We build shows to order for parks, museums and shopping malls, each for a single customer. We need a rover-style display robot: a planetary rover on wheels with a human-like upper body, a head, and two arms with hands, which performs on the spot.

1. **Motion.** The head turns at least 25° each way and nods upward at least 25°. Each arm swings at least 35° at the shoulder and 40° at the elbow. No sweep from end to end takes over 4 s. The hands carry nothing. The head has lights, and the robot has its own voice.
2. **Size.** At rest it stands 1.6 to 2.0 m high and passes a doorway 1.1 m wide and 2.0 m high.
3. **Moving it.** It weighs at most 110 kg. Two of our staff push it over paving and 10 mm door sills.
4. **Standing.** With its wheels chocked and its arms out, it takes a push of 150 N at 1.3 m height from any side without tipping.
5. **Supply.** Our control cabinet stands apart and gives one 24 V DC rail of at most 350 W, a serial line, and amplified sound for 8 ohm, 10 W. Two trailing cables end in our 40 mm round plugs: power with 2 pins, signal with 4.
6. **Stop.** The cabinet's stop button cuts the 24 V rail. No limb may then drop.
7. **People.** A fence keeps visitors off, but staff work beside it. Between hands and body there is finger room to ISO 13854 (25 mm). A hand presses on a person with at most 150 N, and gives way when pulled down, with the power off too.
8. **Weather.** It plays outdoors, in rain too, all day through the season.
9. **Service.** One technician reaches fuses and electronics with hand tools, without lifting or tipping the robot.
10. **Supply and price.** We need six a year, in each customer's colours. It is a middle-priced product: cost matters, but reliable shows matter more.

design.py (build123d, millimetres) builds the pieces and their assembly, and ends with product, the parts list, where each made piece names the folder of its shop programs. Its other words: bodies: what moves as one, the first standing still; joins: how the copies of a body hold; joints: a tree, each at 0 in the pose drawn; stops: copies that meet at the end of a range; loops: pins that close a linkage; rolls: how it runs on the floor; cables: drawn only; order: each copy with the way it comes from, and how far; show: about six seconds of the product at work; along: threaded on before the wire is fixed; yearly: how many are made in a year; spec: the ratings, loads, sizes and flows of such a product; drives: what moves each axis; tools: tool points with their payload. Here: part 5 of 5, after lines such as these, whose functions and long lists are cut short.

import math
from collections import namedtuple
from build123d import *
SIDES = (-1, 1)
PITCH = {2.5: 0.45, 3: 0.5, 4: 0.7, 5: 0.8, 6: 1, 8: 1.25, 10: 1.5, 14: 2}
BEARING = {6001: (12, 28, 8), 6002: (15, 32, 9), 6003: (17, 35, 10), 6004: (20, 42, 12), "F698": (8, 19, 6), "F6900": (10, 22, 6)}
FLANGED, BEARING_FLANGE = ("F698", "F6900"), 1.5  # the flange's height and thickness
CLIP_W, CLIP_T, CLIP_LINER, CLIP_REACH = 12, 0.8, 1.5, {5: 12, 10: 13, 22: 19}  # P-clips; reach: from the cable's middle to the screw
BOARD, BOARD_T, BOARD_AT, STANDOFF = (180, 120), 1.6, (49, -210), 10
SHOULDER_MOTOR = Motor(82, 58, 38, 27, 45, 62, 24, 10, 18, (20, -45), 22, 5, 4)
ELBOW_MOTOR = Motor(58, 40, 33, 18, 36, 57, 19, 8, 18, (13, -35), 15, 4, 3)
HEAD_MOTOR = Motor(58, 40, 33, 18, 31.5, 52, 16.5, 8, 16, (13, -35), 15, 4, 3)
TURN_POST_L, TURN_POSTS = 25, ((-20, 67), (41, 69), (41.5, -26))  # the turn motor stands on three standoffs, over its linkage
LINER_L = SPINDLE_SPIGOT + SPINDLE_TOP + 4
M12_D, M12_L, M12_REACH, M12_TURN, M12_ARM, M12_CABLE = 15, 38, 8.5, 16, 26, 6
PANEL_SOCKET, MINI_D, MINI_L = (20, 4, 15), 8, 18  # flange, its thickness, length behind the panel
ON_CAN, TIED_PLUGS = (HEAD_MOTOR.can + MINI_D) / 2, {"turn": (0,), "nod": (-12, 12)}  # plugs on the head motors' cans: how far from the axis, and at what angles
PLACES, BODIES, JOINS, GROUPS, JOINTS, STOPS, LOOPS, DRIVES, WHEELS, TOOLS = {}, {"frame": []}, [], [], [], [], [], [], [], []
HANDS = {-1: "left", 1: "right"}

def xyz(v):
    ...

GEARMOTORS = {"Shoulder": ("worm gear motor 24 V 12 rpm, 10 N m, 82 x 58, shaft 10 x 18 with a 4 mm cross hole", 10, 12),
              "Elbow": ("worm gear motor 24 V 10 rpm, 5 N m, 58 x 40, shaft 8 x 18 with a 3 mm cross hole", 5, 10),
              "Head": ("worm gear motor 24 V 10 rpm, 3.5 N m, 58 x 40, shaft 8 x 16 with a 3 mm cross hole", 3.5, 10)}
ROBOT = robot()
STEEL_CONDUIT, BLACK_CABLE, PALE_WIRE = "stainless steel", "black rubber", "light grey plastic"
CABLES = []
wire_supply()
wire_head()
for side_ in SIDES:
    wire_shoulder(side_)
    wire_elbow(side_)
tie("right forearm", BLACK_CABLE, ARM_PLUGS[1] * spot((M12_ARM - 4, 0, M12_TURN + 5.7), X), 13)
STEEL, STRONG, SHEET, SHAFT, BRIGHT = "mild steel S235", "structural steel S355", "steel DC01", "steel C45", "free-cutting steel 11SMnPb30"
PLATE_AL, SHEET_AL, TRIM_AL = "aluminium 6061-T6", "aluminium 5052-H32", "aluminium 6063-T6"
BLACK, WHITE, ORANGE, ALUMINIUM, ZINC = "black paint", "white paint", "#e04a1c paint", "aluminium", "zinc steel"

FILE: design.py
MADE = {
    (STEEL, BLACK): ("Long rail", "Cross rail", "End rail", "Corner post", "Bearer", "Mast seat", "Hanger", "Hanger sleeve", "Rail end", "Hub tube", "Stem", "Axle",
                     "Torso strip", "Mast socket", "Elbow cap", "Neck stub", "Neck bar", "Bar cap", "Neck post", "Spindle"),
    (STEEL, WHITE): ("Mast", "Mast foot", "Mast insert", "Neck tube"),
    (STRONG, BLACK): ("Strut", "Leg", "Hub cheek", "Wheel fork", "King pin", "Torso plate", "Left motor bracket", "Right motor bracket", "Shoulder crank", "Shoulder link", "Shoulder rocker", "Spider",
                      "Nod trunnion", "Hood yoke"),
    (STRONG, "blackened steel"): ("Elbow motor plate", "Elbow crank", "Elbow link", "Elbow rocker", "Pressure ring", "Head crank", "Head link", "Turn link", "Turn rocker"),
    (SHEET, BLACK): ("Bearing cap", "Shoulder cheek", "Shoulder wrap", "Shoulder floor"),
    (SHAFT, "blackened steel"): ("Left shoulder shaft", "Right shoulder shaft", "Clutch hub"),
    ("alloy steel 42CrMo4", BLACK): ("Elbow pin",),
    ("stainless steel 420", "ground steel"): ("Link pin", "Nod pin"),
    (BRIGHT, "blackened steel"): ("Wheel spacer", "Block spacer", "Rocker spacer", "Elbow shim", "Head spacer", "Head collar"),
    (PLATE_AL, BLACK): ("Upper arm", "Forearm", "Wrist plate", "Ankle block", "Bearing block", "Shoulder hub", "Head plate"),
    (PLATE_AL, ALUMINIUM): ("Elbow boss", "Knuckle", "Head hub", "Nod lever"),
    (SHEET_AL, ALUMINIUM): ("Floor", "Service tray", "Speaker ring", "Drip cover", "Rail cap", "Left hand plate", "Right hand plate", "Finger link", "Finger skin", "Lamp bracket", "Nod bracket", "Turn motor plate"),
    (SHEET_AL, ORANGE): ("Side panel", "End panel", "Deck", "Chest shell", "Chest rim", "Chest stay", "Hood"),
    (SHEET_AL, WHITE): ("Hood face", "Hood back"),
    (SHEET_AL, BLACK): ("Left shoulder guard", "Right shoulder guard", "Arm saddle", "Arm lug", "Elbow fork", "Left elbow yoke", "Right elbow yoke", "Elbow cheek", "Elbow cover", "Elbow hatch", "Palm", "Neck pan", "Neck cheek", "Hood frame", "Head tray", "Eye"),
    (TRIM_AL, ALUMINIUM): ("Top trim", "Low trim", "End trim", "Corner trim"),
    ("ASA", "black plastic"): ("Finger",),
    ("FR4", "green"): ("Driver board",),
}
PIECES = {name: {"folder": name.lower().replace(" ", "_"), "material": material, "finish": finish} for (material, finish), names in MADE.items() for name in names}
STANDARDS = {"Screw": "ISO7380", "Cap screw": "ISO4762", "Countersunk screw": "ISO10642", "Set screw": "ISO4026", "Nut": "ISO4032", "Thin nut": "ISO4035", "Lock nut": "ISO7040", "Washer": "ISO7089"}
PIECES |= {name: {"bought": f"{STANDARDS[kind]} {size}", "finish": ZINC} for name in PLACES for kind, _, size in [name.rpartition(" ")] if kind in STANDARDS}
PIECES |= {f"Bearing {number} {ring} ring": {"bought": f"BEARING {number}"} for number in BEARING if number not in FLANGED for ring in ("inner", "outer")}
PIECES["Countersunk screw M4x6"]["finish"] = WHITE


def thread(male, d, start, end, pitch=None):
    return {"male": male, "d": d, "pitch": pitch or PITCH[d], "from": xyz(start), "to": xyz(end)}


def bought(name, material, finish, grams, **more):
    return {"bought": name, "material": material, "finish": finish, "grams": grams, **more}


for size_, motor_, (box_g, can_g, shaft_g) in (("Shoulder", SHOULDER_MOTOR, (520, 400, 30)), ("Elbow", ELBOW_MOTOR, (230, 230, 18)), ("Head", HEAD_MOTOR, (230, 160, 18))):
    name_ = GEARMOTORS[size_][0]
    tapped = [thread(False, motor_.screw, (x, k * motor_.holes_y, 0), (x, k * motor_.holes_y, -2 * motor_.screw)) for x in motor_.holes_x for k in SIDES]
    PIECES |= {f"{size_} motor gearbox": bought(name_, "zinc alloy", "black paint", box_g, threads=tapped), f"{size_} motor can": bought(name_, "mild steel", "black paint", can_g),
               f"{size_} motor tags": bought(name_, "brass", "brass", 0.2), f"{size_} motor shaft": bought(name_, "steel", "steel", shaft_g)}
KART_WHEEL, LAMP = "kart wheel 10 x 4.50-5, tubeless, aluminium rim for 6003 bearings", "panel indicator lamp 16 mm, LED, 24 V DC, 0.5 W"
COMPOSITE, M12_THREAD = "mild steel strip with sintered bronze and PTFE lining", [thread(True, 12, (0, 0, 0), (0, 0, -M12_REACH), 1)]
SPEAKER, STRIP, GLAND = "full-range loudspeaker 78 x 78 x 34, weatherproof, 8 ohm, 10 W", "terminal strip, 6 poles, 2.5 mm2, 450 V, 24 A", "cable gland M20 x 1.5, cable 7 to 13 mm, nylon, IP68"
PIECES |= {
    "Tyre": bought(KART_WHEEL, "rubber", "#2b2a29 rubber", 1100),
    "Rim": bought(KART_WHEEL, "aluminium", ALUMINIUM, 680),
    "Valve": bought(KART_WHEEL, "rubber", "black rubber", 6),
    "Blind rivet": bought("blind rivet ISO 15977, 3.2 x 10, aluminium", "aluminium AlMg3.5", ALUMINIUM, 0.4, set=True),
    "Large washer M6": bought("large or penny washer ISO7093 M6, 18 x 1.6, zinc steel", "mild steel", "blackened steel", 2.8),
    "Link bush": bought("wrapped composite bush 8 x 10 x 10", COMPOSITE, "tin-plated steel", 2.12),
    "Nod bush": bought("flanged composite bush 8 x 10 x 5.5, flange 15", COMPOSITE, "tin-plated steel", 1.9),
    "E-clip 6": {"bought": "DIN6799 6"},
    "Disc spring": bought("disc spring DIN 2093 series C, 40 x 20.4 x 1, free height 2.3, drawn squeezed by 0.97 to 1020 N", "spring steel 51CrV4", "phosphated, dark grey", 7.3),
    "Clutch lining": bought("friction washer for torque limiters, 34 x 22.2 x 1.5, dry friction 0.3", "phenolic friction lining", "brown plastic", 1.5),
    **{f"Bearing {number} {ring} ring": bought(f"flanged ball bearing {number}-2RS, {' x '.join(map(str, BEARING[number]))}", "bearing steel", "steel", grams)
       for number, weights in zip(FLANGED, ((2.5, 6), (3, 8))) for ring, grams in zip(("inner", "outer"), weights)},
    **{f"Spring pin {d}x{length}": bought(f"slotted spring pin ISO 8752 {d} x {length}, heavy duty, {shear} kN", "spring steel", "blackened steel", grams)
       for d, length, shear, grams in ((3, 20, 6.32, 0.7), (4, 20, 11.24, 1.2), (5, 12, 17.54, 1.1), (5, 28, 17.54, 2.6), (6, 30, 26.04, 4), (6, 40, 26.04, 5.3))},
    "Strip spacer": bought("nylon spacer 6 x 2.7 x 8", "PA6", "white plastic", 0.2),
    "Mast seal": bought("polyurethane sealant, white, from the cartridge", "polyurethane rubber", "white rubber", 1.6),
    "Standoff": bought("hexagon standoff M3 x 10, female-female, 5.5 across flats, brass", "brass", "brass", 1.8, threads=[thread(False, 3, (0, 0, 0), (0, 0, STANDOFF))]),
    "Long standoff": bought("hexagon standoff M4 x 25, female-female, 7 across flats, steel", "zinc steel", ZINC, 6, threads=[thread(False, 4, (0, 0, 0), (0, 0, TURN_POST_L))]),
    **{f"{drive.capitalize()} plug tie": bought("cable tie 2.5 wide, 160 long, black nylon", "PA6", "black plastic", 0.4, flexible=True) for drive in TIED_PLUGS},
    "Tie mount": bought("self-adhesive cable tie mount 12.5 x 12.5, nylon", "PA6", "black plastic", 0.3),
    "Board post": bought("hexagon standoff M3 x 10, female-female, 5.5 across flats, nylon", "PA6", "white plastic", 0.2, threads=[thread(False, 3, (0, 0, 0), (0, 0, STANDOFF))]),
    "Deck grommet": bought("rubber grommet for a 30 mm hole, three 10 mm bores, 2 mm panel", "rubber EPDM", "black rubber", 4.5, flexible=True),
    "Small grommet": bought("rubber grommet for a 16 mm hole, 16 x 12, 2 mm panel", "rubber EPDM", "black rubber", 1.4, flexible=True),
    "Cable gland": bought(GLAND, "PA6", "black plastic", 12, threads=[thread(True, 20, (0, 0, 0), (0, 0, -8), 1.5)]),
    "Gland nut": bought("lock nut M20 x 1.5 for a cable gland, nylon", "PA6", "black plastic", 2, threads=[thread(False, 20, (0, 0, 0), (0, 0, 6), 1.5)]),
    "Panel socket": bought("M12 bulkhead receptacle, A-coded, 5 pins, M16 shank, IP67, 60 V, 4 A", "brass", "nickel", 21,
                           threads=[thread(True, 16, (0, 0, 0), (0, 0, -PANEL_SOCKET[2]), 1.5), thread(False, 12, (0, 0, PANEL_SOCKET[1]), (0, 0, PANEL_SOCKET[1] - M12_REACH - 0.5), 1)]),
    "Panel socket nut": bought("panel nut M16 x 1.5, 19 across flats", "brass", "nickel", 2.8, threads=[thread(False, 16, (0, 0, 0), (0, 0, 3), 1.5)]),
    **{name: bought(f"moulded cable plug M12 A, 5 pins, {form}, IP67, 60 V, 4 A", "TPU", "black plastic", 12, threads=M12_THREAD) for name, form in (("Elbow plug", "angled"), ("Wrist plug", "straight"))},
    **{f"{kind} {half}": bought(f"in-line connector pair, {text}", material, finish, grams) for half in ("plug", "socket") for kind, text, material, finish, grams in (
        ("Line", "8 mm, 2 pins, keyed, IP65, 60 V, 4 A", "PVC", PALE_WIRE, 1), ("Two-pin", "8 mm, 2 pins, keyed, IP65, 60 V, 3 A", "PVC", "black plastic", 1),
        ("Three-pin", "8 mm, 3 pins, keyed, IP65, 60 V, 2 A", "PVC", "black plastic", 1))},
    **{f"Clip {d} {part}": bought(f"rubber-lined cable clamp DIN 3016-1, {d} x 12, hole 5.3", material, finish, round(grams * d, 1))
       for d in CLIP_REACH for part, material, finish, grams in (("band", "zinc steel", ZINC, 0.45), ("liner", "rubber EPDM", "black rubber", 0.1))},
    "Rivet nut": bought("blind rivet nut M4, flat head, sheet 0.5-3, steel", "zinc steel", ZINC, 1.4, set=True, threads=[thread(False, 4, (0, 0, -3.5), (0, 0, -8))]),
    "Clinch nut": {"bought": "CLINCH M4", "finish": ZINC},
    "Terminal strip housing": bought(STRIP, "PA6", "white plastic", 5),
    "Terminal strip tubes": bought(STRIP, "brass", "brass", 6),
    "Speaker frame": bought(SPEAKER, "zinc steel", ZINC, 112),
    "Speaker magnet": bought(SPEAKER, "hard ferrite", "black ferrite", 62),
    "Speaker cone": bought(SPEAKER, "PP", "black plastic", 3, flexible=True),
    "Speaker terminals": bought(SPEAKER, "tinned brass on fibre board", "tin", 0.5),
    "Home switch": bought("inductive proximity switch, flat 24 x 8 x 8, NPN, 2.5 mm range, 10 to 30 V DC, IP67", "PBT", "black plastic", 4),
    "Lamp body": bought(LAMP, "brass", "chrome", 22, threads=[thread(True, 16, (0, 0, 0), (0, 0, -12), 1)]),
    "Lamp lens": bought(LAMP, "PC", "clear", 2),
    "Lamp nut": bought("panel nut M16 x 1, 19 across flats", "brass", "chrome", 2.4, threads=[thread(False, 16, (0, 0, 0), (0, 0, 2.5), 1)]),
    "Wire bush": bought("snap bush for a 10 mm hole, nylon", "PA6", "black plastic", 0.2),
    "Spindle liner": bought(f"nylon tube 9 x 8, {LINER_L} long", "PA6", "white plastic", 1.1),
    "Rubber pad": {"bought": "FOOT 20x9"},
    **{name: bought(f"circular cable plug 40 mm, metal shell, keyed, {pins} pins, 250 V, 25 A", "zinc alloy", "chrome", 150) for name, pins in (("Signal plug", 4), ("Power plug", 2))},
}

GRIPPED = {f"{side} elbow slip": 0 for side in HANDS.values()}
product = {
    "name": "Rover-style animatronic display robot",
    "yearly": 6,
    "pieces": PIECES,
    "bodies": BODIES,
    # Every screw that goes into metal and has no lock nut gets medium threadlocker, which is not listed as a join
    # The folded corners of palms, guards, head tray and eye are left open; pins, cranks and rockers are cross drilled in jigs, not together.
    "joins": JOINS,

    # Each range is the whole stroke of its crank, which turns on through both dead points: no axis needs a stop.
    # The head lies on the nod lever by its weight alone, and stays up on whatever gets under its edge.
    # A hand that is pulled, or that meets something over the front rail, gives way at its elbow's clutch, with the power off too.
    #   It is set back by hand, with the crank parked: pushed down against the rail, then lifted until its palm or fingers stand 40 mm off.
    "joints": JOINTS,
    "stops": STOPS,
    "loops": LOOPS,
    "drives": DRIVES,
    "tools": TOOLS,
    # The wheels run free; on show they are chocked, and a fence keeps visitors from the arms.
    "rolls": {"along": [0, 1, 0], "wheels": WHEELS},
    # Supply: one rail, 24 V, limited to 14.6 A (350 W), from the control box, which stands apart; its stop button drops a contactor in this rail.
    #   The power plug and its cable (2.5 mm2) bring the rail to the terminal strip and on to J1 of the driver board; all loads together take 7.3 A.
    #   The signal plug, which doesn't fit the power socket, brings the serial line (J2) and the sound (loudspeaker, 8 ohm, 10 W).
    #   On the board, 5 V 0.1 A from a regulator feeds the controller and the line receiver. The controller starts the motors one after another.
    # Each motor has a fused H-bridge with a current limit and a shunt that the controller reads, and each home switch an input (24 V, NPN, 10 mA).
    # Both share a latching five-way Micro-Fit 3.0 header: contacts 43030-0007 (AWG 20 to 24) take 0.5 and 0.34 mm2, and 43030-0010 (AWG 26 to 30) take 0.14 mm2.
    # Every cable is clamped on the service tray, between its plug and its slack. A jammed drive draws more current: the controller turns it back and stops.
    #   shoulders  J3, J4  2 A rated, 2.8 A limit, 4 A fuse    2 x 0.5 and 3 x 0.14 mm2 up the mast, to plugs under the chest
    #   elbows     J5, J6  1 A rated, 1.4 A limit, 2 A fuse    5 x 0.34 mm2 in each conduit (8 mm bore), to an M12 socket on the forearm
    #   head       J7, J8  0.6 A rated, 0.8 A limit, 2 A fuse  12 x 0.14 mm2 in the neck's conduit, and on through the spindle to plugs tied on the motors
    #   lamps      J9      2 x 20 mA, MOSFET, 1 A fuse         two cores of the same cable
    # Every motor, switch and lamp has a keyed plug of its own beside it; the elbow's lie behind its hatch.
    # Each home switch sees its crank in the parked pose; the controller stops midway between its two edges, and cuts a channel that doesn't get there in time.
    # The worms hold every axis without power; there are no brake outputs, encoders or fans. The board is varnished against damp.
    "cables": CABLES,
    "order": [*GROUPS, *ROBOT.steps],
    "show": [{"light": True, "move": GRIPPED | {"head turn": 29.9, "head nod": 14, "left shoulder": 24, "left elbow": 22, "right elbow": 10}, "seconds": 1.6},
             {"move": GRIPPED | {"head turn": 0, "head nod": 29.5, "left shoulder": 39.9, "left elbow": 45, "right shoulder": 22, "right elbow": 30}, "seconds": 1.6},
             {"move": GRIPPED | {"head turn": -29.9, "head nod": 15, "left shoulder": 18, "left elbow": 22, "right shoulder": 39.9, "right elbow": 45}, "seconds": 1.6},
             {"move": GRIPPED | {"head turn": 0, "head nod": 0, "left shoulder": 0, "left elbow": 0, "right shoulder": 0, "right elbow": 0}, "seconds": 2.8}],
    "spec": {"grams": 96000, "volts": 24, "watts": 350},
}
